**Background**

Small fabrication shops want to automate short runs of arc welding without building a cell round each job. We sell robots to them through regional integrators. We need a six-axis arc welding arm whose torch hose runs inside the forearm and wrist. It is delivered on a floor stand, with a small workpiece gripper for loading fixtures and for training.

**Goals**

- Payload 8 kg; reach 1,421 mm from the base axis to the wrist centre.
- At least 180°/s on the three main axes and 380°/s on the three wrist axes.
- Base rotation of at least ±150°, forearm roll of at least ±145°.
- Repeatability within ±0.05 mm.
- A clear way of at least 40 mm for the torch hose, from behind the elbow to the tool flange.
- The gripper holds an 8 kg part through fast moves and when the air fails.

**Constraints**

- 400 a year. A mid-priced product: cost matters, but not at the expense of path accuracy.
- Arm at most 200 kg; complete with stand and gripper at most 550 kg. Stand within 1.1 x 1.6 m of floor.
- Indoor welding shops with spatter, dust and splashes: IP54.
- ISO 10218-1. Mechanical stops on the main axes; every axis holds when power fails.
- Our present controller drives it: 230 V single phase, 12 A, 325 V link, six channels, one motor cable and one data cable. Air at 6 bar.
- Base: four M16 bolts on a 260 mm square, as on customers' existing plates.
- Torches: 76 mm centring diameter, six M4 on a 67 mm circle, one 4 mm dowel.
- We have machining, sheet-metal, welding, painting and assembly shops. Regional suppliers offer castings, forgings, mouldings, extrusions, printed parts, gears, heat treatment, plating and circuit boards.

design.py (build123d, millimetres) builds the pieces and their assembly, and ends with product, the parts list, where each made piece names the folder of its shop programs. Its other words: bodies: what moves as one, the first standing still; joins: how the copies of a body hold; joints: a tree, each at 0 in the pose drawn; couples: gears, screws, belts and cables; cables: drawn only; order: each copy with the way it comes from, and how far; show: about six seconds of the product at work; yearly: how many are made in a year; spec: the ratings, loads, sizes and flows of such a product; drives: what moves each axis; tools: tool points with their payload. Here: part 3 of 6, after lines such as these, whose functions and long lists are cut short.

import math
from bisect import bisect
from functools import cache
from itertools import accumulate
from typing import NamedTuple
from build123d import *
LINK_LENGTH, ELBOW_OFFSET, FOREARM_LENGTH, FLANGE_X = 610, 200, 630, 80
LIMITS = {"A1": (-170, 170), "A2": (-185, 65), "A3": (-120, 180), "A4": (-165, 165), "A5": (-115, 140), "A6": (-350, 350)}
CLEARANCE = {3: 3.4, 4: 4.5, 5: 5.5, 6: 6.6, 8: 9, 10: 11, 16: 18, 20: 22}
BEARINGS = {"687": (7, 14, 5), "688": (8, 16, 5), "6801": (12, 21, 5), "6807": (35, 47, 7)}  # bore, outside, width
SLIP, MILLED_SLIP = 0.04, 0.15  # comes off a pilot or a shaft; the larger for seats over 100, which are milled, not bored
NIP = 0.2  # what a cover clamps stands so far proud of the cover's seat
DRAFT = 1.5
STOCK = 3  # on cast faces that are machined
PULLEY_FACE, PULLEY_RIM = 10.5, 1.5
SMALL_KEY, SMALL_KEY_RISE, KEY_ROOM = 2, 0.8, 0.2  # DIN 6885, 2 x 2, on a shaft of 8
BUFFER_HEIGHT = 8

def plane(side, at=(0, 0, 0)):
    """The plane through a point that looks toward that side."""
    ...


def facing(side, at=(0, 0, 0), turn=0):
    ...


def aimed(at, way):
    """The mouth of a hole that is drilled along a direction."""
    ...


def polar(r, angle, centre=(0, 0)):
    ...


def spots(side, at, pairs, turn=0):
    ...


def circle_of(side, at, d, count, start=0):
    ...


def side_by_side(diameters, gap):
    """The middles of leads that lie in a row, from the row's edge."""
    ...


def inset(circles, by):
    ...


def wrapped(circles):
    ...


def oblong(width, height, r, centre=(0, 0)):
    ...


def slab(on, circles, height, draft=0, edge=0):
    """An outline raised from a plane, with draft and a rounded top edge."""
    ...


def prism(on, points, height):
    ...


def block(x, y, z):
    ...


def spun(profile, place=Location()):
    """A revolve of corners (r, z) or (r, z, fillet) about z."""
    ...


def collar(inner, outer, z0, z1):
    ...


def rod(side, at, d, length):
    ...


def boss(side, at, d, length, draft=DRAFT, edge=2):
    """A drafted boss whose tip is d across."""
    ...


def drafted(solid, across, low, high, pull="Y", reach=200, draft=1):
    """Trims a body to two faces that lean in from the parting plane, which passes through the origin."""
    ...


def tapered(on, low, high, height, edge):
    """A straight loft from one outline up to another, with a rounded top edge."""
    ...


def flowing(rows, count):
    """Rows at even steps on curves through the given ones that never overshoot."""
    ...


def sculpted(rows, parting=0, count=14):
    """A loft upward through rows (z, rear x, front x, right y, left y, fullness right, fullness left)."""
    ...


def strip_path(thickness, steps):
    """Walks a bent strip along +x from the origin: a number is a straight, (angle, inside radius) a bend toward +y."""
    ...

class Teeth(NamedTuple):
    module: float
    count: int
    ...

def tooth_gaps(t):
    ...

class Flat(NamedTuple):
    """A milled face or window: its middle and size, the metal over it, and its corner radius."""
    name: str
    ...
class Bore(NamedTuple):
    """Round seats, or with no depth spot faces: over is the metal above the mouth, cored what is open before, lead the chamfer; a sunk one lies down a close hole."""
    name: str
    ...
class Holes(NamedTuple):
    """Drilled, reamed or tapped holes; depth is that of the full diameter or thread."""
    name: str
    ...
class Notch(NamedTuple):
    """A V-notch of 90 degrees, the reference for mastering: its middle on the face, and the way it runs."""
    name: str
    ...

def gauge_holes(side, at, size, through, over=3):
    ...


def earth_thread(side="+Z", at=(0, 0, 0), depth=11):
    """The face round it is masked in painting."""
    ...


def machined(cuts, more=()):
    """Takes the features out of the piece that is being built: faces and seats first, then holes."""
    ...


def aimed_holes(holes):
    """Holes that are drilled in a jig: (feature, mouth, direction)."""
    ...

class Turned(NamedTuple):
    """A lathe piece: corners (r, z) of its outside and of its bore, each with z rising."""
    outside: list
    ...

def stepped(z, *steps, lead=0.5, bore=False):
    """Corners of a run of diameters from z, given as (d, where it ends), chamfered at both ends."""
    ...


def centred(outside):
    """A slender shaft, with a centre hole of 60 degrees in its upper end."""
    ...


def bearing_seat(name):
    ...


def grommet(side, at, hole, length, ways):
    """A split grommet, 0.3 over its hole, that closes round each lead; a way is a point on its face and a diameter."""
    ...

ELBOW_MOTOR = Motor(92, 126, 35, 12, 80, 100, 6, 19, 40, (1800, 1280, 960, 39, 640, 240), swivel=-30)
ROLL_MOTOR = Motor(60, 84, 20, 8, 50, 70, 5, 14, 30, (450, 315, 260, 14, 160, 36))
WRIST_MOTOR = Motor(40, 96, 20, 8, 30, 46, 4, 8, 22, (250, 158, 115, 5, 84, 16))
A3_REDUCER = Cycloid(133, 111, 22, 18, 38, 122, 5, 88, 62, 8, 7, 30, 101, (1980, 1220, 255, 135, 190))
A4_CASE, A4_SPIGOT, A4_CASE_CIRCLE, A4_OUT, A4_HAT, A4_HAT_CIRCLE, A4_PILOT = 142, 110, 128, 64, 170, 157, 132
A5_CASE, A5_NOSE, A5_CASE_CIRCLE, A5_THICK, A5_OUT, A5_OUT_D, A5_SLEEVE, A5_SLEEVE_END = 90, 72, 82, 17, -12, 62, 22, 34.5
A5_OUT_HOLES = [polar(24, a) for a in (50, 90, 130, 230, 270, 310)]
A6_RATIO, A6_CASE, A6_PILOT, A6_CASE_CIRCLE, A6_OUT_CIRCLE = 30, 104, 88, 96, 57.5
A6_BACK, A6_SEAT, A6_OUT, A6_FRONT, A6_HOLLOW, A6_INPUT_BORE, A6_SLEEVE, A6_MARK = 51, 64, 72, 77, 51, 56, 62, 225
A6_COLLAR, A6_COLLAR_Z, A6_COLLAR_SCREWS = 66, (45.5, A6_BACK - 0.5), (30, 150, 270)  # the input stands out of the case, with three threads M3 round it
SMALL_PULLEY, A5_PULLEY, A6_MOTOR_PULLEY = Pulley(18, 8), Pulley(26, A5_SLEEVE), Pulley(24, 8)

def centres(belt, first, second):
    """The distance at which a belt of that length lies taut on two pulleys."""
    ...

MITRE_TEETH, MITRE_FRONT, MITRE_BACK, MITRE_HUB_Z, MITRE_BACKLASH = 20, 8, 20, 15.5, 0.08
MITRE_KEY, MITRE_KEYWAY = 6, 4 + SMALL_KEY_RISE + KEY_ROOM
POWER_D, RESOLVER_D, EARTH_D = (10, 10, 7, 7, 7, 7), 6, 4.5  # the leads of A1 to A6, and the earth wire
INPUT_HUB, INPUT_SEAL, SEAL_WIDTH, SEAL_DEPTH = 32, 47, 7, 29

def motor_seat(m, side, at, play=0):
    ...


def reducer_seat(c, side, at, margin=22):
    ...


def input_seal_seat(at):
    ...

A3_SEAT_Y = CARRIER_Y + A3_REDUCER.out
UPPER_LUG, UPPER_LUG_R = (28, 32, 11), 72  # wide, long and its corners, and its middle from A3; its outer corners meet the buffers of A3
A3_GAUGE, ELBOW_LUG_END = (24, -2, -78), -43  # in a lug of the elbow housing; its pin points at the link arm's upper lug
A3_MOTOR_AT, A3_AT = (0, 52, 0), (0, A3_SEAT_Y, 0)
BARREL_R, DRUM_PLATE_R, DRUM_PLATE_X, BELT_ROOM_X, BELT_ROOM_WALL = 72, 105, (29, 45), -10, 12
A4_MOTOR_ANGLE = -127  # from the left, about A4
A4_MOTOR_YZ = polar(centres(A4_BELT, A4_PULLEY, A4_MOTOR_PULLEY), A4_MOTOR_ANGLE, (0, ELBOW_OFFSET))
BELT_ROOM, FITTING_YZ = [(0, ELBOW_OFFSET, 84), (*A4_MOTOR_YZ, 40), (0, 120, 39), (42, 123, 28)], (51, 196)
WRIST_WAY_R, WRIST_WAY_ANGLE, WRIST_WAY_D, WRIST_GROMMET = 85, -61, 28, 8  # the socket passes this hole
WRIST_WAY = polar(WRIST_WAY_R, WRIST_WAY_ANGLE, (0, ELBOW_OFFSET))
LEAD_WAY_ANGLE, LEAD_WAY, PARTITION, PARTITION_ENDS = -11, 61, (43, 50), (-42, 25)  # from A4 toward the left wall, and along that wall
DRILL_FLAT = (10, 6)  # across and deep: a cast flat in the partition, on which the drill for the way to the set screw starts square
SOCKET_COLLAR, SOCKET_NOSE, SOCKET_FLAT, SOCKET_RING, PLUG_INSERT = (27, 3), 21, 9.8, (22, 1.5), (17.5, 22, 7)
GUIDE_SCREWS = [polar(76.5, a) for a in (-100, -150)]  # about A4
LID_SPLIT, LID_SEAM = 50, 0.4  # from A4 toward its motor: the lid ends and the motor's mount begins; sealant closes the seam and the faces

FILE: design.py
def on_belt_room(toward_motor, across):
    return polar(across, A4_MOTOR_ANGLE + 90, polar(toward_motor, A4_MOTOR_ANGLE, (0, ELBOW_OFFSET)))


def on_lead_way(out, along):
    return polar(along, LEAD_WAY_ANGLE + 90, polar(out, LEAD_WAY_ANGLE, (0, ELBOW_OFFSET)))


WRIST_SOCKET = on_lead_way(LEAD_WAY, 8)
LID_SCREWS = [*(polar(78, a, (0, ELBOW_OFFSET)) for a in (35, 90, 145)), (73, 167), on_belt_room(40, -67), on_belt_room(36, 102)]
MOUNT_SCREWS = [(-80, 187), (-25, 90), (34, 97), on_belt_room(84, -42)]
LID_THICK, A4_AT, A4_ACCESS = 10, (DRUM_PLATE_X[1], 0, ELBOW_OFFSET), (10, 86, ELBOW_OFFSET)
BLOCK_SIZE, BLOCK_SCREWS, BLOCK_AT = (44, 16, 14), (-15, 15), (sum(DRUM_PLATE_X) / 2, DRUM_PLATE_R - 4, ELBOW_OFFSET)  # it holds the gauge of A4 over the drum
BLOCK = facing("+Y", BLOCK_AT, 90)
BLOCK_GAUGE = (0, BLOCK_SIZE[1] / 2, BLOCK_SIZE[2] / 2)
BLOCK_CUTS = [Holes("screw heads", "+Z", [(u, 0, BLOCK_SIZE[2]) for u in BLOCK_SCREWS], 8, 4, "flat"),
              Holes("screws", "+Z", [(u, 0, BLOCK_SIZE[2] - 4) for u in BLOCK_SCREWS], CLEARANCE[4], BLOCK_SIZE[2] - 3),
              *gauge_holes("+Y", BLOCK_GAUGE, 5, BLOCK_SIZE[1] + 1)[1:]]
ELBOW_NECK = [(10, -60, 60, -30, 42, 3, 3), (55, -44, 58, -33, 48, 3, 3), (85, -12, 50, -35, 52, 3.5, 3.5), (112, 0, 42, -35, 52, 4, 4)]
BRACKET_X, BRACKET_SCREWS = 80, [(20, -9), (20, 11)]
ELBOW_EARTH = (BRACKET_X, 20, 36)
A3_PLUGS = {"-Z": (0, 12, 1 - BARREL_R), "-X": (2 - BARREL_R, 6, 0)}  # drain and filler
NECK_WEB, NECK_WEB_X = [(0, 58), (52, 58), (69, 118), (0, 118)], (-13, 22)  # y and z: it leads the belt room's left wall into the barrel
# The stop of A3 is a horn in the one sector that the link arm's upper lug never sweeps. Shims take up the castings' scatter, and set each buffer just beyond the range
A3_HORN_Y, A3_BUFFER_Y, A3_OVERRUN = -66, -54, 0.2
A3_BUFFER_TILT, A3_BUFFER_OUT, A3_BUFFER_STUD, A3_SHIM = 30, 2, 12, (6.4, 18, 1.5)  # each leans and stands outward, clear of the link arm's skirt
A3_HORN_ROOT = [(58, -14, 6), (94, 21, 10), (66, 71, 10), (36, 74, 6)]  # it ties the horn to the barrel and the neck


def a3_buffer_seat(way, behind=0, outward=0):
    """A point (x, z) from the middle of the seat at the upper (1) or the lower (-1) end of the range, and the angle at which the lug pushes on it."""
    (wide, long, corner), lug = UPPER_LUG, LIMITS["A3"][way > 0] + way * A3_OVERRUN - 180
    centre, push = polar(wide / 2 - corner, lug + 90 * way, polar(UPPER_LUG_R + long / 2 - corner, lug)), lug + way * (90 - A3_BUFFER_TILT)
    return polar(corner - 1 + BUFFER_HEIGHT + A3_SHIM[2] + behind, push, polar(A3_BUFFER_OUT + outward, push - 90 * way, centre)), push


A3_BUFFER_HOLES = [((x, A3_BUFFER_Y, z), tuple(Vector(1, 0, 0).rotate(Axis.Y, -push))) for (x, z), push in map(a3_buffer_seat, (1, -1))]
HORN_HOLES = [(Holes("buffer studs", "+Z", [(0, 0, 0)], 6, 22, "tap"), *hole) for hole in A3_BUFFER_HOLES]

ELBOW_CUTS = [
    *reducer_seat(A3_REDUCER, "-Y", A3_AT), *motor_seat(ELBOW_MOTOR, "+Y", A3_MOTOR_AT), input_seal_seat(A3_MOTOR_AT),
    *(Flat("buffer seat", "-Y", (x, A3_SEAT_Y - 4, z), (16, 44), A3_SEAT_Y - 3 - A3_HORN_Y, 7, push) for (x, z), push in (a3_buffer_seat(way, -8) for way in (1, -1))),
    Bore("plug seat", "+Y", [A4_ACCESS], 24, 0, 4),
    Holes("access screw", "+Y", [A4_ACCESS], 8, 18, "tap"),
    Holes("way to the pulley's set screw", "+Y", [A4_ACCESS], 6, A4_ACCESS[1] - PARTITION[0] + 2),
    *gauge_holes("+Y", A3_GAUGE, 5, 23),
    Flat("seat of the gauge block", "+Y", BLOCK_AT, (32, 72), 5),
    Holes("block screws", "+Y", [tuple((BLOCK * Pos(u, 0, 0)).position) for u in BLOCK_SCREWS], 4, 10, "tap"),
    Bore("drum face", "+X", [A4_AT], 2 * DRUM_PLATE_R + 6, 0, 10, cored=66),
    Bore("reducer pilot", "+X", [A4_AT], A4_SPIGOT, 4.5, cored=66, lead=0.5, fit=True),
    Holes("reducer screws", "+X", circle_of("+X", A4_AT, A4_CASE_CIRCLE, 8, 22.5), CLEARANCE[5], 20),
    Holes("wrist leads", "+X", [(DRUM_PLATE_X[1], *WRIST_WAY)], WRIST_WAY_D, 22, "flat"),
    Holes("guide screws", "+X", spots("+X", A4_AT, GUIDE_SCREWS), CLEARANCE[4], 20),
    Flat("bracket pad", "+X", (BRACKET_X, 18, 21), (80, 108), 29),
    Holes("bracket screws", "+X", [(BRACKET_X, y, z) for y, z in BRACKET_SCREWS], 6, 11, "tap"),
    earth_thread("+X", ELBOW_EARTH),
    Flat("lid face", "-X", (BELT_ROOM_X, -5, 187), (200, 216), 8),
    Bore("screw heads", "-X", circle_of("+X", (DRUM_PLATE_X[0], 0, ELBOW_OFFSET), A4_CASE_CIRCLE, 8, 22.5), 12, 0, 3),
    Bore("heads of the guide screws", "-X", spots("+X", (DRUM_PLATE_X[0], 0, ELBOW_OFFSET), GUIDE_SCREWS), 10, 0, 3),
    Holes("collar of the wrist socket", "-X", [(BELT_ROOM_X, *WRIST_SOCKET)], SOCKET_COLLAR[0] + 0.2, SOCKET_COLLAR[1], "flat"),
    Holes("lid screws", "-X", [(BELT_ROOM_X, y, z) for y, z in LID_SCREWS + MOUNT_SCREWS], 4, 11, "tap"),
    *(cut for side, at in A3_PLUGS.items() for cut in (Bore("oil plug face", side, [at], 20, 0, 3), Holes("oil plug", side, [at], 12, 22, "tap")))]


def a3_horn():
    outline = [(*a3_buffer_seat(way, r - 2.5, outward)[0], r) for way, outward, r in ((1, -7, 4), (1, 5, 8), (-1, 5, 8), (-1, -7, 4))]
    return [slab(plane("-Y"), outline, -A3_HORN_Y, 1, 2), slab(plane("-Y"), A3_HORN_ROOT, -A3_SEAT_Y - 1, DRAFT, 2)]


def neck_web():
    rear, front = NECK_WEB_X
    web = drafted(prism(plane("+X", (rear - 1, 0, 0)), NECK_WEB, front - rear + 2), "X", rear, front)
    return web.fillet(4, web.faces().sort_by(Axis.Y)[-1].edges().sort_by(SortBy.LENGTH)[-2:])


@cache
def elbow_outside():
    motor_y = A3_MOTOR_AT[1]
    with BuildPart() as p:
        add(sculpted(ELBOW_NECK, count=8))
        add(spun([(0, A3_SEAT_Y - STOCK), (BARREL_R - 1, A3_SEAT_Y - STOCK), (BARREL_R, 0), (BARREL_R - 0.6, 22, 20), (64, 40, 10), (63.5, motor_y + STOCK), (0, motor_y + STOCK)], facing("+Y")))
        add(drafted(slab(plane("+X", (-30, 0, 0)), BELT_ROOM, 66), "X", BELT_ROOM_X - STOCK - 1.5, 100))
        add(drafted(rod("+X", (10, 0, ELBOW_OFFSET), 2 * DRUM_PLATE_R, 50), "X", DRUM_PLATE_X[0] - 1, DRUM_PLATE_X[1] + STOCK + 1.5))
        add(slab(plane("+Y", (0, 0, 0)), [(44, -40, 12), (BRACKET_X - 8, -38, 12), (BRACKET_X - 8, 8, 12), (50, 14, 12)], 40, DRAFT, 4))
        add(slab(plane("+Y"), [(-50, -20, 18), (-84, -62, 15), (-40, -40, 14)], 44, DRAFT, 5))
        add(slab(plane("-Y"), [(14, -58, 12), (26, -84, 10), (38, -47, 12)], 22, 3, 4))
        add(boss("+Y", (A4_ACCESS[0], 70, A4_ACCESS[2]), 20, A4_ACCESS[1] + 2 - 70, 3, 0))
        add([*a3_horn(), neck_web()])
    return p.part


def partition():
    """It parts the leads' way from the belt, and closes round the socket."""
    (inner, outer), (low, high), on = PARTITION, PARTITION_ENDS, plane("+X", (BELT_ROOM_X - STOCK, 0, 0))
    rib = slab(on, [(*on_lead_way(u, v), r) for u, v, r in ((inner + 3, low + 3, 3), (77, low + 3, 3), (77, high - 3, 3), (inner + 14, high - 14, 14))], 44)
    flat = boss("-Y", (A4_ACCESS[0], outer + DRILL_FLAT[1], A4_ACCESS[2]), *DRILL_FLAT, 10, 0)
    return rib - slab(on, [(*on_lead_way(outer + 12, v), 12) for v in (low - 20, 8)], 44) - flat


@cache
def elbow_rooms():
    """The cores: the A3 gear room, and the A4 belt room."""
    pilot, motor_y = A3_REDUCER.pilot / 2 - STOCK, A3_MOTOR_AT[1]
    seal = motor_y - SEAL_DEPTH
    gears = spun([(0, A3_SEAT_Y - 30), (pilot - 1, A3_SEAT_Y - 30), (pilot, A3_SEAT_Y - STOCK), (pilot, -10), (58, -6, 3), (58, seal - 8, 8), (18.5, seal - 4), (18.5, seal + 9), (31, seal + 9, 3),
                  (31, motor_y + STOCK), (30, motor_y + 30), (0, motor_y + 30)], facing("+Y"))
    with BuildPart() as belt_room:
        add(drafted(slab(plane("+X", (-50, 0, 0)), inset(BELT_ROOM, BELT_ROOM_WALL), DRUM_PLATE_X[0] - 2 + 50, edge=3), "X", -42, 100))
        add(drafted(rod("+X", (0, 0, ELBOW_OFFSET), 66, 90), "X", -100, 76))
        add(partition(), mode=Mode.SUBTRACT)
    return gears, belt_room.part


def make_elbow_housing():
    with BuildPart() as p:
        add(elbow_outside().cut(*elbow_rooms()))
        machined(ELBOW_CUTS, aimed_holes(HORN_HOLES))
    return p.part


GUIDE_TUBE, GUIDE_WALL, GUIDE_LENGTH, GUIDE_SEAT = 54, 2, 335, 53  # a passage of 50
BARB, BARB_LENGTH = 0.4, 3  # it snaps out behind the lid
GUIDE_NECK = (BARB_LENGTH, BARB_LENGTH + LID_THICK + 0.15)
GUIDE = Turned([(GUIDE_SEAT / 2 - 0.3, 0), (GUIDE_SEAT / 2 + BARB, BARB_LENGTH - 0.5), (GUIDE_SEAT / 2 + BARB, BARB_LENGTH), *((GUIDE_SEAT / 2, z) for z in GUIDE_NECK),
                (GUIDE_TUBE / 2, GUIDE_NECK[1]), (GUIDE_TUBE / 2, GUIDE_LENGTH)], [(GUIDE_TUBE / 2 - GUIDE_WALL, z) for z in (0, GUIDE_LENGTH)])
LID_X = BELT_ROOM_X - LID_THICK
A4_MOTOR_AT = (LID_X, *A4_MOTOR_YZ)
A4_MOTOR_TURN = -A4_MOTOR_ANGLE
LID_CUTS = [
    Bore("guide tube", "+X", [(BELT_ROOM_X, 0, ELBOW_OFFSET)], GUIDE_SEAT, LID_THICK + 0.3, lead=0.3, fit=True),
    Holes("lid screws", "+X", [(BELT_ROOM_X, y, z) for y, z in LID_SCREWS], CLEARANCE[4], LID_THICK + 1),
    Holes("fitting screws", "+X", [(BELT_ROOM_X, FITTING_YZ[0] + dy, FITTING_YZ[1] + 26) for dy in (-14, 4)], 4, LID_THICK + 2, "tap")]
MOUNT_CUTS = [
    Bore("motor pilot, with room to tension the belt", "+X", [(BELT_ROOM_X, *A4_MOTOR_YZ)], ROLL_MOTOR.pilot + 1.5, LID_THICK + 0.3, lead=0.5),
    Holes("motor screws", "+X", ROLL_MOTOR.screws("-X", (BELT_ROOM_X, *A4_MOTOR_YZ), A4_MOTOR_TURN), 4, LID_THICK + 2, "tap"),
    Holes("mount screws", "+X", [(BELT_ROOM_X, y, z) for y, z in MOUNT_SCREWS], CLEARANCE[4], LID_THICK + 1)]


def socket_nose(play=0):
    """Its flat clocks the socket in the lid."""
    r = SOCKET_NOSE / 2 + play
    edge = math.degrees(math.asin((SOCKET_FLAT + play) / r))
    return Face(Wire([Edge.make_three_point_arc(*(polar(r, a) for a in (180 - edge, 270, edge))), Edge.make_line(polar(r, edge), polar(r, 180 - edge))]))


def wrist_socket():
    """Its collar lies under the lid, from z = 0 down, with an O-ring in its face."""
    (d, thick), (ring, cord) = SOCKET_COLLAR, SOCKET_RING
    with BuildPart() as p:
        add(collar(0, d, -thick, 0))
        extrude(socket_nose(), LID_THICK - 0.5, dir=(0, 0, 1))
        add([collar(0, PLUG_INSERT[0] + 0.1, 2, LID_THICK), collar(ring - 0.2, ring + 2 * cord + 0.8, -0.8 * cord, 0)], mode=Mode.SUBTRACT)
    return p.part


def wrist_plug():
    spigot, body, length = PLUG_INSERT
    with BuildPart() as p:
        add(Turned(stepped(2.5, (spigot, LID_THICK), (body, LID_THICK + length))).revolved())
    return p.part


def belt_room_face(way):
    """What lies on one side of the seam: -1 the lid, 1 the motor's mount."""
    seam = LID_SPLIT + way * LID_SEAM / 2
    with BuildSketch() as s:
        add(Face(wrapped(BELT_ROOM)))
        Polygon(*[on_belt_room(seam + way * u, way * v) for u, v in ((0, -200), (200, -200), (200, 200), (0, 200))], align=None, mode=Mode.INTERSECT)
        add(Pos(WRIST_SOCKET) * socket_nose(0.2), mode=Mode.SUBTRACT)
    return s.sketch


def belt_room_plate(way, cuts=()):
    with BuildPart() as p:
        extrude(plane("+X", (LID_X, 0, 0)) * belt_room_face(way), LID_THICK, dir=(1, 0, 0))
        machined(cuts)
    return p.part


def make_belt_room_lid():
    return belt_room_plate(-1, LID_CUTS)


def make_a4_motor_mount():
    """It stays on when the lid is off, so that the belt is laid on, tensioned and plucked in full view."""
    return belt_room_plate(1, MOUNT_CUTS)


def make_gauge_block():
    with BuildPart() as p:
        Box(*BLOCK_SIZE, align=(Align.CENTER, Align.CENTER, Align.MIN))
        machined(BLOCK_CUTS)
    return p.part


def make_guide_tube():
    with BuildPart() as p:
        add(GUIDE.revolved())
    return p.part


BRACKET_THICK, BRACKET_WIDTH, BRACKET_Y, BRACKET_Z, BRACKET_BEND = 3, 56, -20, -18, 3
BRACKET_STRIP = [40, (-90, BRACKET_BEND), 60]
SHELF_Z = BRACKET_Z + BRACKET_STRIP[0] + BRACKET_BEND + BRACKET_THICK
ELBOW_CLAMP = (130, 2)  # x, y
ELBOW_CLAMP_SCREWS = [(ELBOW_CLAMP[0], ELBOW_CLAMP[1] + dy) for dy in (-12, 12)]
BRACKET_PLACE = Location(Plane((BRACKET_X + BRACKET_THICK, BRACKET_Y + BRACKET_WIDTH, BRACKET_Z), x_dir=(0, 0, 1), z_dir=(0, -1, 0)))


def make_conduit_bracket():
    with BuildPart() as p:
        extrude(BRACKET_PLACE * strip_path(BRACKET_THICK, BRACKET_STRIP), BRACKET_WIDTH, dir=(0, -1, 0))
        add([rod("+X", (BRACKET_X, y, z), CLEARANCE[6], BRACKET_THICK) for y, z in BRACKET_SCREWS], mode=Mode.SUBTRACT)
        add([rod("-Z", (x, y, SHELF_Z), CLEARANCE[6], BRACKET_THICK) for x, y in ELBOW_CLAMP_SCREWS], mode=Mode.SUBTRACT)
    return p.part


# ---------------------------------------------------------------- forearm: along x on A4, with its origin above A3
NOSE_X, NOSE_R = DRUM_PLATE_X[1] + A4_OUT, 86
DRUM_R, DRUM_THICK, DRUM_X = 101.5, 1.5, (DRUM_PLATE_X[1] + 2, 188)
DRUM_SCREWS, DRUM_SEAM = ((180, 32), (180, 100), (180, 160), (120, 24)), 0.2  # x and angle of the upper shell's screws; half a seam, in degrees
TIE_X, TIE_THICK, TIE_DEPTH, TIE_ANGLE = 62, 10, 8, 4  # a tie closes each seam at the rear
DUCT_X, DUCT_HALF, DUCT_Y, SIDE_Y = 80, 33, 88, 112
FOREARM_WALL, CROWN_Y = 5, -30
BODY_ROWS = [(190, 108, 88, -44, -50), (225, 118, 93, -45, -44), (265, 123, 96, -45, -30), (315, 118, 96, -43, -10), (350, 111, 93, -14, 2),
             (372, 106, 89, 20, 14), (390, 102, 84, 27, 24)]  # x, top right, top left, bottom left, bottom right
BEAM_Y, RELIEF_Y, WEB_Y, RIM_Y, COVER_Y, COVER_WALL = -58, -62, -66, -98, -125, 4
WRIST = (FOREARM_LENGTH, 0)
BEAM = [(*WRIST, 53), (285, 85, 40), (226, -8, 30), (285, 30, 60), (405, -118, -120)]  # its rear edge slants, so that the cover passes the link arm at A3 = -120
HAUNCH = [(290, -30, 4), (490, -17, 4), (380, -16, 40)]  # the beam's lower wall swells inward where it leaves the motor box
COVER_CROWN = [(*WRIST, 32), *inset(BEAM[1:], 10)]
A5_BELTS, A6_BELT = (500, 325), 825
COUNTER_ANGLE = 168
COUNTER = polar(centres(A5_BELTS[1], A5_PULLEY, SMALL_PULLEY), COUNTER_ANGLE, WRIST)
A5_MOTOR_XZ = polar(centres(A5_BELTS[0], SMALL_PULLEY, SMALL_PULLEY), 169, COUNTER)
A6_MOTOR_XZ = polar(centres(A6_BELT, A6_MOTOR_PULLEY, SMALL_PULLEY), 171, WRIST)
A5_SEAT_Y, A5_PLATE_Y, PLATE_THICK, PLATE_SIZE, PLATE_SCREWS, PLATE_SLOT = -71, -72, 4, (50, 84), 34, 4
PULLEY_Y = (-81.5, -93.5, -107)  # where the pulleys of the three belts begin
COUNTER_BOSS, COUNTER_Y, COUNTER_CAP, CAP_CIRCLE, CAP_TURN = 54, (-47, -77), 44, 32, -33
BUSH_D, BUSH_THROW = 22, 1  # the countershaft lies in an eccentric bush, which is turned to tension the A5 belt and clamped under the cap
BUSH_XZ = polar(-BUSH_THROW, COUNTER_ANGLE + 90, COUNTER)
COVER_BOLTS = [(226, 46), (297, 116), (390, 96), (485, 76.5), (585, 56.5), (578, -37), (480, -9.5), (380, 6.5), (250, -28)]
GASKET, GASKET_GAP = 2, 1.6
PASSAGE, MOUTH_X = 58, 280  # it opens under the motor box
A4_GAUGE_Y, A5_GAUGE = BLOCK_AT[1] + BLOCK_GAUGE[2], (0, -36, 41)  # the gauge of A5 lies in the head's hub
FOREARM_EARTH = (NOSE_X + 10, *polar(NOSE_R, 45)), (0, *polar(-1, 45))  # under the drum
# The loop of A4: five leads side by side. From a clamp on the loop guide they run round in its trough, turn back in a bend that rolls at half the speed of A4,
# and return round the forearm's nose to a second clamp. The bend's radius is 7.5 diameters or more along the trough's floor, and over 6 with the floor's own curve.
# What stands stays under the guide's roof; the ties and the duct turn outside it.
FLEX_D = (6, 6, 5, 5, EARTH_D)  # the power and the resolver leads of A6 and A5, and the earth wire
LOOP_LANES, LOOP_FRONT, LOOP_BEND = side_by_side(FLEX_D, 0.2), 165, 168  # the front edge of the moving leg; the angle at which the bend begins, at A4 = 0
LOOP_X, LOOP_FLOOR, LOOP_ROOF, LOOP_WALL, LOOP_RAMP = (DRUM_PLATE_X[1], 80, 92), 82, 89.5, 2, 2.5  # the guide's back, the end of its roof and of its floor
LOOP_REAR, LOOP_DIP = LOOP_X[0] + LOOP_WALL + 0.2, polar(-10, -35)  # the floor dips round this centre, where the leads come in and are clamped
LEAD_CLAMP, CLAMP_POST, CLAMP_SQUEEZE, MOVING_ANGLE = (14, 10), 6.8, 0.5, 68  # wide and high; its post stands between the power leads and the others
POST_AT = 2 * LOOP_LANES[1] - LOOP_LANES[0] - FLEX_D[0] / 2 + CLAMP_POST / 2
CLAMP_LANES = [u + CLAMP_POST * (n > 1) - POST_AT for n, u in enumerate(LOOP_LANES)]
STANDING_CLAMP = Location(Plane((*polar(NOSE_R, 0, LOOP_DIP), LOOP_REAR + POST_AT), x_dir=(0, 0, 1), z_dir=(1, 0, 0)))
MOVING_CLAMP = Location(Plane((*polar(NOSE_R, MOVING_ANGLE), LOOP_FRONT - POST_AT), x_dir=(0, 0, -1), z_dir=(*polar(1, MOVING_ANGLE), 0)))
GROMMET_WAYS = [(1.3, 3.8), (1.3, -3.8), (-5, 7.3), (-5, 0), (-5, -7.3)]  # outward and along the trough
DUCT_ROOM = (DUCT_Y, SIDE_Y - FOREARM_WALL - 0.5), (FOREARM_WALL - DUCT_HALF, DUCT_HALF - 8)
DUCT_WINDOW, DUCT_WINDOW_AT, DUCT_SEAL, DUCT_SQUEEZE = (36, 15.5), (147.5, 88.75), 6, 0.6  # the leads and their plugs pass the duct's upper flank, under the drum
DUCT_WAYS = [DUCT_WINDOW_AT[0] + 15.2 - u for u in side_by_side(FLEX_D[:4], 2.8)]  # rubber closes the window, and felt the passage
PASSAGE_SEAL, PASSAGE_SEAL_X = (GUIDE_TUBE, PASSAGE + 1, 6), MOUTH_X - 12
TYPE_PLATE, TYPE_PLATE_AT, TYPE_PLATE_TURN, BEAM_RIB = (48, 16), (475, 64), 11, [(542, 58), (555, 42)]  # the recess for the type plate and the rib, on the beam's inner face
BOX_BLEND, SEAM_Y, SEAM_X, SEAM_R, SEAM_DEPTH = 16, 16, (235, 365), 2.5, 0.5  # the blend from the motor box into the beam, and the seam along the box's top
FOREARM_FIXTURE = Holes("fixture holes", "-Y", [(x, WEB_Y, z) for x, z in ((412, 74), (412, 28), (478, 20), (546, -16))], 6, BEAM_Y - WEB_Y + 2, "tap")  # flush screws close them


def at_y(xz, y):
    return xz[0], y, xz[1]


def plate_screws(xz, y):
    return [(xz[0], y, xz[1] + dz) for dz in (-PLATE_SCREWS, PLATE_SCREWS)]


FOREARM_CUTS = [
    Flat("cover face", "-Y", (430, RIM_Y, 30), (540, 210), STOCK + 1),
    Bore("A5 reducer face", "-Y", [at_y(WRIST, A5_SEAT_Y)], A5_CASE + 2, 0, 4, cored=66),
    Bore("A5 reducer pilot", "-Y", [at_y(WRIST, A5_SEAT_Y)], A5_NOSE, 14, cored=66, lead=0.5, fit=True),
    Bore("A5 motor plate posts", "-Y", plate_screws(A5_MOTOR_XZ, A5_PLATE_Y), 20, 0, 3),
    Holes("A5 reducer screws", "-Y", circle_of("-Y", at_y(WRIST, A5_SEAT_Y), A5_CASE_CIRCLE, 8, 22.5), 4, 15, "tap"),
    Holes("motor plate screws", "-Y", plate_screws(A6_MOTOR_XZ, RIM_Y) + plate_screws(A5_MOTOR_XZ, A5_PLATE_Y), 5, 11, "tap"),
    Holes("cover screws", "-Y", [at_y(xz, RIM_Y) for xz in COVER_BOLTS], 4, 11, "tap"),
    Bore("relief for the head", "+Y", [at_y(WRIST, RELIEF_Y)], 152, 0, 5, cored=66),
    Notch("A5 reference", "+Y", (FOREARM_LENGTH, RELIEF_Y, A5_GAUGE[2]), (0, 0, 1), 2),
    Bore("cap face", "+Y", [at_y(BUSH_XZ, COUNTER_Y[0])], COUNTER_BOSS + 4, 0, 3),
    Holes("countershaft", "+Y", [at_y(BUSH_XZ, COUNTER_Y[0])], 13.5, 38),
    Bore("eccentric bush", "+Y", [at_y(BUSH_XZ, COUNTER_Y[0])], BUSH_D, COUNTER_Y[0] - COUNTER_Y[1], cored=13.5, lead=0.5, fit=True),
    Holes("cap screws", "+Y", circle_of("+Y", at_y(BUSH_XZ, COUNTER_Y[0]), CAP_CIRCLE, 4, -CAP_TURN), 3, 8, "tap"),
    Bore("A4 reducer face", "-X", [(NOSE_X, 0, 0)], 2 * NOSE_R + 2, 0, 5, cored=A4_PILOT - 6),
    Flat("end of the duct", "-X", (DUCT_X, (DUCT_Y + SIDE_Y) / 2, 0), (46, 2 * DUCT_HALF + 22), STOCK + 1),
    Notch("A4 reference", "-X", (DUCT_X, A4_GAUGE_Y - 0.5, 0), (0, 1, 0), 2),
    Bore("A4 reducer pilot", "-X", [(NOSE_X, 0, 0)], A4_PILOT, 5, cored=A4_PILOT - 6, lead=0.6, fit=True),
    Holes("A4 reducer screws", "-X", circle_of("+X", (NOSE_X, 0, 0), A4_HAT_CIRCLE, 8, 22.5), 5, 13, "tap")]


def drum_holes(places):
    return [((x, *polar(DRUM_R, a)), (0, *polar(-1, a))) for x, a in places]


DRUM_HOLES = drum_holes((x, way * a) for way in (1, -1) for x, a in DRUM_SCREWS)
TIE_SCREWS = ((TIE_X, TIE_ANGLE), (TIE_X, 180 - TIE_ANGLE))
TIE_HOLES = drum_holes((x, way * a) for way in (1, -1) for x, a in TIE_SCREWS)
DRUM_THREAD = Holes("drum screws", "+Z", [(0, 0, 0)], 4, 11, "tap")
NOSE_HOLES = [*((DRUM_THREAD, *hole) for hole in DRUM_HOLES), (earth_thread(), *FOREARM_EARTH),
              (DRUM_THREAD._replace(name="lead clamp", depth=9), (LOOP_FRONT - POST_AT, *polar(NOSE_R, MOVING_ANGLE)), (0, *polar(-1, MOVING_ANGLE)))]


def body_crown(top_right, top_left):
    return (3 * top_right + top_left) / 4 + 3


def body_loft(wall, rows):
    wires = []
    for x, top_right, top_left, low_left, low_right in flowing(rows, 12):
        r, right = 22 - wall, BEAM_Y + 0.5 if wall else -72
        ring = [(SIDE_Y - 22, top_left - 22, r), (CROWN_Y, body_crown(top_right, top_left) - 22, r), (right + 12, top_right - wall - 14, 12), (right + 12, low_right + wall + 12, 12), (SIDE_Y - 22, low_left + 22, r)]
        wires.append(Location(plane("+X", (x, 0, 0))) * wrapped(ring))
    return Solid.make_loft(wires)


def box_blend():
    """It runs round the front of the motor box."""
    front, top, _, _, low = BODY_ROWS[-1]
    rings = []
    for angle in (8, 30, 55, 78):
        out, up = polar(-BOX_BLEND, 90 - angle, (BOX_BLEND - 1, BOX_BLEND - 1))
        outline = [(front - 11, low + 13, 11 + out), (front - 11 + 0.8 * out, top - 14, 11 + 0.2 * out), (front - 30, top - 14, 10), (front - 30, low + 13, 10)]
        rings.append(Location(plane("-Y", (0, BEAM_Y + up, 0))) * wrapped(outline))
    return Solid.make_loft(rings)


def box_seam():
    share = (SEAM_Y - CROWN_Y) / (SIDE_Y - 22 - CROWN_Y)
    path = Edge.make_spline([(x, SEAM_Y, (1 - share) * body_crown(right, left) + share * left + SEAM_R - SEAM_DEPTH) for x, right, left, *_ in flowing(BODY_ROWS, 12) if SEAM_X[0] < x < SEAM_X[1]])
    return Solid.sweep(Face(Wire.make_circle(SEAM_R, Plane(path @ 0, z_dir=path % 0))), Wire([path]))


def beam_bosses(y, height, d, draft=DRAFT):
    """Posts for the cover's screws, each tied to the wall."""
    return [slab(plane("-Y", at_y(xz, y)), oblong(d, d + 1, d / 2 - 0.1), height, draft) for xz in COVER_BOLTS]


@cache
def forearm_outside():
    body = body_loft(0, BODY_ROWS)
    body = body.fillet(11, body.faces().sort_by(Axis.X)[-1].edges())
    with BuildPart() as p:
        add(body - box_seam())
        add(slab(plane("+Y", (0, RIM_Y - STOCK, 0)), [(u, -v, r) for u, v, r in BEAM[::-1]], BEAM_Y - RIM_Y + STOCK, DRAFT, 5))
        add(box_blend())
        add(spun([(0, NOSE_X - STOCK), (NOSE_R, NOSE_X - STOCK), (NOSE_R, 166, 3), (DRUM_R - 0.15, 168), (DRUM_R - 0.15, 193), (94, 202, 6), (70, 222), (0, 222)], facing("+X")))
        duct = slab(plane("+Y", (0, DUCT_Y, 0)), oblong(150 + STOCK, 2 * DUCT_HALF + 1, 6, (DUCT_X + 75 - STOCK / 2, 0)), SIDE_Y - DUCT_Y + 0.6, DRAFT, 3)
        add(duct - rod("-X", (NOSE_X - STOCK - 1, 0, 0), 2 * (DRUM_R - TIE_DEPTH), 40))  # its end passes over the loop guide
        add(block((NOSE_X + 2, 200), (70, DUCT_Y + 1), (2 - DUCT_HALF, DUCT_HALF - 2)))
        add(rod("+X", (NOSE_X + 3, 0, 0), 2 * DRUM_R - 0.3, 16) & block((0, 200), (70, 120), (-47, 47)))  # the ledge for the drum's edges
        add(boss("+Y", at_y(BUSH_XZ, BEAM_Y - 1), COUNTER_BOSS, COUNTER_Y[0] + 3.5 - BEAM_Y, 3, 0))
        add(rod("+X", (200, 0, 0), PASSAGE + 2 * FOREARM_WALL, 85))
        add(slab(plane("+Y", (0, BEAM_Y - 1, 0)), [(x, -z, 3.5) for x, z in BEAM_RIB], 3.5, 20))
        add(slab(facing("-Y", at_y(TYPE_PLATE_AT, BEAM_Y + 0.5), -TYPE_PLATE_TURN), oblong(*TYPE_PLATE, 3), 2, 20), mode=Mode.SUBTRACT)
    return p.part


@cache
def forearm_rooms():
    """The cores: the motor box with the nose, the duct and the passage; and the belt room."""
    rows = [(196, *BODY_ROWS[0][1:]), *BODY_ROWS[1:4], (346, *BODY_ROWS[4][1:]), (368, *BODY_ROWS[5][1:]), (384, *BODY_ROWS[6][1:])]
    with BuildPart() as motors:
        add(body_loft(FOREARM_WALL, rows))
        add([rod("+X", (262, 0, 0), PASSAGE + 2 * FOREARM_WALL - 0.6, 140), slab(plane("-Z"), oblong(132, PASSAGE + 2 * FOREARM_WALL - 1, 33, (MOUTH_X + 60, 0)), 60)], mode=Mode.SUBTRACT)
        add(slab(plane("-Z"), oblong(120, PASSAGE - 0.6, 28, (MOUTH_X + 60, 0)), 60))
        add(spun([(0, NOSE_X - 30), (A4_PILOT / 2 - STOCK, NOSE_X - 30), (A4_PILOT / 2 - STOCK, NOSE_X + 19), (NOSE_R - 7, NOSE_X + 26, 5), (NOSE_R - 7, 169, 4), (DRUM_R - 8.5, 175, 3), (DRUM_R - 8.5, 184, 3), (55, 219), (PASSAGE / 2, 219),
                  (PASSAGE / 2, 400), (0, 400)], facing("+X")))
        (inner, outer), (low, high) = DUCT_ROOM
        for x0, x1, floor in ((DUCT_X + FOREARM_WALL, NOSE_X - STOCK - 1, 50), (NOSE_X + 2, 235, inner), (DUCT_WINDOW_AT[0] - DUCT_WINDOW[0] / 2, 180, inner - 4)):
            add(slab(plane("+Y", ((x0 + x1) / 2, floor, (low + high) / 2)), oblong(x1 - x0, high - low, 4), outer - floor))
        add(slab(Plane.XY.offset(high - 5), oblong(*DUCT_WINDOW, 2, DUCT_WINDOW_AT), DUCT_SEAL + 13))
        add(slab(plane("-Y", (0, -50, 0)), oblong(104, 50, 6, (299, 59)), 30))
    with BuildPart() as belts:
        add(slab(plane("+Y", (0, RIM_Y - STOCK - 6, 0)), [(u, -v, r) for u, v, r in inset(BEAM, 5)[::-1]], WEB_Y - RIM_Y + STOCK + 6, DRAFT, 2))
        add([*beam_bosses(WEB_Y + 1, 44, 14), slab(plane("-Y", (0, WEB_Y + 1, 0)), HAUNCH, 44, DRAFT)], mode=Mode.SUBTRACT)
        add([boss("-Y", at, 13, WEB_Y + 1 - RIM_Y + STOCK, edge=0) for at in plate_screws(A6_MOTOR_XZ, WEB_Y + 1)], mode=Mode.SUBTRACT)
        add([boss("-Y", at, 14, WEB_Y + 3 - A5_PLATE_Y, 5, 0) for at in plate_screws(A5_MOTOR_XZ, WEB_Y + 1)], mode=Mode.SUBTRACT)
        add(boss("-Y", at_y(BUSH_XZ, WEB_Y + 1), BUSH_D + 9, WEB_Y + 2.5 - COUNTER_Y[1] + 1, 5, 1), mode=Mode.SUBTRACT)
        add(boss("-Y", at_y(WRIST, WEB_Y + 1), A5_CASE, WEB_Y + 3 - A5_SEAT_Y, 5, 0), mode=Mode.SUBTRACT)
        add(boss("+Y", at_y(WRIST, -80), 65, 24, 1, 0))
    return motors.part, belts.part


def make_forearm():
    with BuildPart() as p:
        add(forearm_outside().cut(*forearm_rooms()))
        machined([*FOREARM_CUTS, FOREARM_FIXTURE], aimed_holes(NOSE_HOLES))
    return p.part


@cache
def duct_seal_face():
    """It stands over the window all round, and is slit from the inner side to each lead's hole."""
    with BuildSketch() as s:
        with Locations(DUCT_WINDOW_AT):
            RectangleRounded(*(size + 2 * DUCT_SQUEEZE for size in DUCT_WINDOW), 2 + DUCT_SQUEEZE)
        for x, d in zip(DUCT_WAYS, FLEX_D):
            with Locations((x, DUCT_WINDOW_AT[1])):
                Circle(d / 2, mode=Mode.SUBTRACT)
                Rectangle(0.5, DUCT_WINDOW[1], align=(Align.CENTER, Align.MAX), mode=Mode.SUBTRACT)
    return s.sketch


def make_duct_seal():
    with BuildPart() as p:
        extrude(duct_seal_face(), DUCT_SEAL, dir=(0, 0, 1))
    return p.part


DRUM_NOTCH = (DUCT_X - 1.5, math.degrees(math.asin((DUCT_HALF + 2) / DRUM_R)))  # from this x, up to this angle
TIE_THREAD = DRUM_THREAD._replace(depth=TIE_DEPTH + 2)


def sector(inner, outer, first, last):
    arcs = [Edge.make_three_point_arc(*(polar(r, a) for a in (first, (first + last) / 2, last))) for r in (inner, outer)]
    return Face(Wire([*arcs, *(Edge.make_line(polar(inner, a), polar(outer, a)) for a in (first, last))]))


def make_loop_guide():
    """A trough round the case of the A4 reducer, along z; it is open to the front, where a ramp lifts the bend over the reducer's screws."""
    (back, mouth, end), bore, outside = LOOP_X, A4_CASE / 2 + 0.2, LOOP_ROOF + LOOP_WALL
    inside, dip_end = back + LOOP_WALL, mouth + 4

    def dip(r):
        return rod("+Z", (*LOOP_DIP, back), 2 * r, end - back)

    def cut_out(inner, outer, first, last, z0, z1):
        return Pos(0, 0, z0) * Solid.extrude(sector(inner, outer, first, last), (0, 0, z1 - z0))

    bosses = [*(rod("+Z", (*at, back), 11, 12) for at in GUIDE_SCREWS), STANDING_CLAMP * collar(0, 11, -12, 0)]
    with BuildPart() as p:
        add(spun([(bore + 0.6, back), (outside, back), (outside, mouth), (LOOP_ROOF, mouth, 1.5), (LOOP_ROOF, inside), (LOOP_FLOOR, inside), (LOOP_FLOOR, mouth - 4),
                  (LOOP_FLOOR + LOOP_RAMP, end, 1.5), (bore, end), (bore, back + 0.6)]))
        add(collar(0, 2 * LOOP_ROOF, inside, dip_end) - dip(NOSE_R), mode=Mode.SUBTRACT)
        add([(collar(0, 2 * (LOOP_FLOOR - LOOP_WALL), inside, end) & dip(NOSE_R - LOOP_WALL)).cut(*bosses), collar(0, 2 * (LOOP_FLOOR - LOOP_WALL), dip_end + LOOP_WALL, end)], mode=Mode.SUBTRACT)
        add(cut_out(77.3, LOOP_ROOF, WRIST_WAY_ANGLE - 9, WRIST_WAY_ANGLE + 9, back, inside), mode=Mode.SUBTRACT)  # the leads' way in
        add(cut_out(85, outside + 1, WRIST_WAY_ANGLE - 9, WRIST_WAY_ANGLE - 4.5, back, mouth), mode=Mode.SUBTRACT)  # they are slipped in through this slot
        add(STANDING_CLAMP * block((-POST_AT - 0.2, 30), (-LEAD_CLAMP[0] / 2 - 1, LEAD_CLAMP[0] / 2 + 1), (7, 20)), mode=Mode.SUBTRACT)
        add([*(rod("+Z", (*at, back), 5, 10) for at in GUIDE_SCREWS), STANDING_CLAMP * collar(0, 5, -10, 1)], mode=Mode.SUBTRACT)
    return p.part


@cache
def make_lead_clamp():
    """The screw draws its post down on the floor, and each groove then squeezes its lead."""
    wide, high = LEAD_CLAMP
    with BuildPart() as p:
        with BuildSketch(Plane.XZ):
            with Locations((-POST_AT, -1)):
                Rectangle(POST_AT + CLAMP_LANES[-1] + FLEX_D[-1] / 2 + LOOP_WALL, high + 1, align=Align.MIN)
            for u, d in zip(CLAMP_LANES, FLEX_D):
                with Locations((u, d / 2 - CLAMP_SQUEEZE)):
                    Circle(d / 2, mode=Mode.SUBTRACT)
                with Locations((u, d - 1.5)):
                    Rectangle(d + 0.4, high, align=(Align.CENTER, Align.MAX), mode=Mode.SUBTRACT)
        extrude(amount=wide / 2, both=True)
        add([rod("+X", (-30, 0, -NOSE_R), 2 * NOSE_R, 60), collar(0, CLEARANCE[4], -1, high)], mode=Mode.SUBTRACT)
    return p.part

def in_wrist_way(out, along):
    return polar(along, WRIST_WAY_ANGLE + 90, polar(out, WRIST_WAY_ANGLE, WRIST_WAY))


def wrist_grommet():
    x = DRUM_PLATE_X[1] - WRIST_GROMMET
    return grommet("-X", (x, *WRIST_WAY), WRIST_WAY_D, WRIST_GROMMET, [((x, *in_wrist_way(*at)), d) for at, d in zip(GROMMET_WAYS, FLEX_D)])


def make_upper_drum_shell():
    """With A4 turned a quarter, the drum comes off sideways in halves and lays open the loop of the wrist's leads."""
    with BuildPart() as p:
        extrude(Location(plane("+X", (DRUM_X[0], 0, 0))) * sector(DRUM_R, DRUM_R + DRUM_THICK, DRUM_SEAM, 180 - DRUM_SEAM), DRUM_X[1] - DRUM_X[0], dir=(1, 0, 0))
        add(prism(plane("+X", (DRUM_NOTCH[0], 0, 0)), [(0, 0), (200, 0), polar(200, DRUM_NOTCH[1])], 200), mode=Mode.SUBTRACT)
        add([Solid.make_cylinder(CLEARANCE[4] / 2, 8, Plane(Vector(at) + Vector(way) * 2, z_dir=-Vector(way))) for at, way in drum_holes(DRUM_SCREWS + TIE_SCREWS)], mode=Mode.SUBTRACT)
    return p.part


def make_lower_drum_shell():
    with BuildPart() as p:
        add(mirror(make_upper_drum_shell(), Plane.XY, mode=Mode.PRIVATE))
    return p.part


def tie_face():
    return sector(DRUM_R - TIE_DEPTH, DRUM_R, -2 * TIE_ANGLE, 2 * TIE_ANGLE)


TIE_TAPS = [((*polar(DRUM_R, a), TIE_THICK / 2), (*polar(-1, a), 0)) for a in (-TIE_ANGLE, TIE_ANGLE)]


@cache
def make_drum_tie():
    with BuildPart() as p:
        extrude(tie_face(), TIE_THICK, dir=(0, 0, 1))
        machined([], [aimed(at, way) * TIE_THREAD.solids()[0] for at, way in TIE_TAPS])
    return p.part


COVER_JOINT_Y, COVER_HEAD_Y = RIM_Y - GASKET_GAP, -105.5
COVER_CUTS = [
    Flat("joint face", "+Y", (445, COVER_JOINT_Y, 30), (530, 210), STOCK),
    Holes("screw heads", "-Y", [at_y(xz, COVER_Y) for xz in COVER_BOLTS], 8, COVER_HEAD_Y - COVER_Y, "flat"),
    Holes("screws", "+Y", [at_y(xz, COVER_JOINT_Y) for xz in COVER_BOLTS], CLEARANCE[4], COVER_JOINT_Y - COVER_HEAD_Y + 1)]


@cache
def belt_cover_outside():
    with BuildPart() as p:
        add(slab(plane("-Y", (0, COVER_JOINT_Y + STOCK, 0)), BEAM, STOCK + 5, DRAFT))
        add(tapered(plane("-Y", (0, COVER_JOINT_Y - 4, 0)), inset(BEAM, 0.6), COVER_CROWN, COVER_JOINT_Y - 4 - COVER_Y, 7))
        add([boss("-Y", at_y(xz, COVER_JOINT_Y + STOCK), 11, 13 + STOCK, 2, 0) for xz in COVER_BOLTS])
    return p.part


@cache
def belt_cover_room():
    with BuildPart() as p:
        add(slab(plane("-Y", (0, COVER_JOINT_Y + STOCK + 1, 0)), inset(BEAM, COVER_WALL - 0.3), STOCK + 2.5, DRAFT))
        add(tapered(plane("-Y", (0, COVER_JOINT_Y - 1, 0)), inset(BEAM, COVER_WALL), inset(COVER_CROWN, 3), COVER_JOINT_Y - 1 - COVER_Y - COVER_WALL, 4))
        add([slab(plane("+Y", at_y(xz, COVER_Y)), oblong(15, 16, 7.4), 40, DRAFT) for xz in COVER_BOLTS], mode=Mode.SUBTRACT)
    return p.part


def make_belt_cover():
    with BuildPart() as p:
        add(belt_cover_outside() - belt_cover_room())
        machined(COVER_CUTS)
    return p.part


@cache
def gasket_face():
    with BuildSketch() as s:
        add(Face(wrapped(inset(BEAM, 0.5))))
        add(Face(wrapped(inset(BEAM, 5))), mode=Mode.SUBTRACT)
        with Locations(*COVER_BOLTS):
            Circle(6)
            Circle(CLEARANCE[4] / 2, mode=Mode.SUBTRACT)
    return s.sketch


def make_cover_gasket():
    with BuildPart() as p:
        extrude(gasket_face(), GASKET, dir=(0, 0, 1))
    return p.part


@cache
def motor_plate_face():
    with BuildSketch() as s:
        RectangleRounded(*PLATE_SIZE, 20)
        Circle(WRIST_MOTOR.pilot / 2 + 0.1, mode=Mode.SUBTRACT)
        with Locations(*WRIST_MOTOR.screws("+Z", (0, 0, 0))):
            Circle(CLEARANCE[4] / 2, mode=Mode.SUBTRACT)
        with Locations((0, -PLATE_SCREWS), (0, PLATE_SCREWS)):
            SlotCenterToCenter(PLATE_SLOT, CLEARANCE[5], mode=Mode.SUBTRACT)
    return s.sketch


@cache
def make_motor_plate():
    with BuildPart() as p:
        extrude(motor_plate_face(), PLATE_THICK, dir=(0, 0, 1))
    return p.part


# wrist shafts: z is the depth toward the belt cover, or on the side shaft the way to the flange
A6_GEAR, A6_PINION = Teeth(1, 60, A6_COLLAR_Z[0] - 7, A6_COLLAR_Z[0], 0.05), Teeth(1, 25, A6_COLLAR_Z[0] - 7.5, A6_COLLAR_Z[0] - 0.5, 0.05)
SIDE_SHAFT_Y = -A6_GEAR.module * (A6_GEAR.count + A6_PINION.count) / 2
COUNTER_BEARINGS = (-COUNTER_Y[0] + 1, -COUNTER_Y[1] - 5)
CROSS_BEARINGS = (MITRE_BACK - SIDE_SHAFT_Y, -A5_SEAT_Y + A5_SLEEVE_END - 5)
SIDE_BEARINGS = (MITRE_BACK, 30.5)
SHAFT_7, SHAFT_8, SHAFT_12 = 7, 8, 12  # ground to h5: they slide into bearings that are pressed in first, by their outer rings
COUNTERSHAFT = centred(stepped(COUNTER_BEARINGS[0], (SHAFT_7, COUNTER_BEARINGS[0] + 5), (9, COUNTER_BEARINGS[1]), (SHAFT_8, -PULLEY_Y[1] + SMALL_PULLEY.length), lead=0.3))
CROSS_END = MITRE_FRONT + 0.5 - SIDE_SHAFT_Y  # short of the gear's face: a screw in this end clamps gear and bearing against the shoulder
CROSS_SHAFT = centred(stepped(CROSS_END, (SHAFT_8, CROSS_BEARINGS[0] + NIP), (SHAFT_12, CROSS_BEARINGS[0] + 5), (14, CROSS_BEARINGS[0] + 8), (10, CROSS_BEARINGS[1]), (SHAFT_8, -PULLEY_Y[2] + SMALL_PULLEY.length), lead=0.3))
SIDE_SHAFT = Turned(stepped(9, (SHAFT_8, MITRE_BACK + 0.2), (SHAFT_12, SIDE_BEARINGS[1] + 5), (14.5, A6_PINION.z0), (2 * A6_PINION.tip, A6_PINION.z1), lead=0.3))
SIDE_SPACER = Turned(stepped(0, (BEARINGS["6801"][1] - 0.1, SIDE_BEARINGS[1] - SIDE_BEARINGS[0] - 5), lead=0.2), stepped(0, (17, SIDE_BEARINGS[1] - SIDE_BEARINGS[0] - 5), lead=0.2, bore=True))
BUSH_FLANGE, BUSH_END, CAP_THICK = 2.5, COUNTER_Y[0] - COUNTER_Y[1] - NIP, 2.5
BUSH = Turned(stepped(-BUSH_FLANGE, (COUNTER_CAP, 0), (BUSH_D - SLIP, BUSH_END), lead=0.3))
BUSH_BORE = (*polar(BUSH_THROW, COUNTER_ANGLE + 90 - CAP_TURN), BUSH_END)
BUSH_FLOOR = COUNTER_BEARINGS[0] + COUNTER_Y[0] - NIP
BUSH_STEP = (*BUSH_BORE[:2], BUSH_FLOOR + 6)
BUSH_CUTS = [Holes("room for the inner ring", "+Z", [BUSH_BORE], 10.5, BUSH_END - BUSH_FLOOR + 0.8, "flat"),
             Holes("way in for the end bearing", "+Z", [BUSH_BORE], 15, BUSH_END - BUSH_STEP[2], "flat"),
             Bore("outer bearing", "+Z", [BUSH_BORE], bearing_seat("688"), 5, cored=15, lead=0.3, fit=True),
             Bore("end bearing", "+Z", [BUSH_STEP], bearing_seat("687"), BUSH_STEP[2] - BUSH_FLOOR, cored=10.5, lead=0.2, fit=True, sunk=True),
             Holes("notches for a hook spanner", "-Z", circle_of("+Z", (0, 0, -BUSH_FLANGE), COUNTER_CAP - 1, 2, 45), 4, BUSH_FLANGE + 0.5, "flat")]
BUSH_SLOT, BUSH_SWING = 4, 30  # each way: it moves the countershaft by 0.5
BEARING_CAP = Turned([(COUNTER_CAP / 2 - 1.5, -CAP_THICK), (COUNTER_CAP / 2, 1.5 - CAP_THICK), (COUNTER_CAP / 2, 0)])
CAP_HOLES = Holes("screws", "+Z", circle_of("+Z", (0, 0, 0), CAP_CIRCLE, 4), CLEARANCE[3], CAP_THICK + 1)


def keyway(z, length):
    return Flat("keyway", "+X", (4 + SMALL_KEY_RISE - SMALL_KEY, 0, z), (SMALL_KEY, length), SMALL_KEY - SMALL_KEY_RISE + 0.2, SMALL_KEY / 2 - 0.05)


COUNTER_KEY, CROSS_KEY = (-PULLEY_Y[1] - 1, 18), (PULLEY_FACE / 2 - PULLEY_Y[2], 8)  # middle and length
COUNTER_CUTS = [keyway(*COUNTER_KEY)]
END_THREAD = Holes("end screw", "-Z", [(0, 0, CROSS_END)], 4, 7, "tap")
CROSS_CUTS = [keyway(MITRE_HUB_Z - SIDE_SHAFT_Y, MITRE_KEY), keyway(*CROSS_KEY), END_THREAD]
SIDE_CUTS = [keyway(MITRE_HUB_Z, MITRE_KEY)]


def turned(piece, cuts=(), teeth=None):
    with BuildPart() as p:
        add(piece.revolved())
        if teeth:
            add(tooth_gaps(teeth), mode=Mode.SUBTRACT)
        machined(cuts)
    return p.part


def make_countershaft():
    return turned(COUNTERSHAFT, COUNTER_CUTS)


def make_cross_shaft():
    return turned(CROSS_SHAFT, CROSS_CUTS)


def make_side_shaft():
    return turned(SIDE_SHAFT, SIDE_CUTS, A6_PINION)


def make_bearing_spacer():
    return turned(SIDE_SPACER)


def make_eccentric_bush():
    with BuildPart() as p:
        add(BUSH.revolved())
        with BuildSketch():
            for k in range(len(CAP_HOLES.at)):
                SlotArc(Edge.make_three_point_arc(*(polar(CAP_CIRCLE / 2, 90 * k + way * BUSH_SWING) for way in (-1, 0, 1))), BUSH_SLOT)
        extrude(amount=BUSH_FLANGE, dir=(0, 0, -1), mode=Mode.SUBTRACT)
        machined(BUSH_CUTS)
    return p.part


def make_bearing_cap():
    return turned(BEARING_CAP, [CAP_HOLES])


# ---------------------------------------------------------------- wrist head: the wrist centre at the origin, A6 along x
PINION_LID = 3
RING_R, RING_X, HEAD_HUB_R, HEAD_Y = A6_CASE / 2, (24, A6_SEAT - PINION_LID), 50, (-61, -28)
HEAD_PARTING, HEAD_SCREW_Y, HEAD_CORE = 0, -32, 45
FLANGE_D, TOOL_CIRCLE, FLANGE_TUBE, FLANGE_BORE, FLANGE_SEAL, FLANGE_SEAL_X = 76, 67, 50, 46, (58, 4), RING_X[0] + 2
A5_OUT_Y = A5_SEAT_Y - A5_OUT
HEAD_SCREWS = [(u, HEAD_SCREW_Y, v) for u, v in A5_OUT_HOLES]
HEAD_FRONT, GEAR_FLOOR = (RING_X[1], 0, 0), A6_PINION.z0 - 1
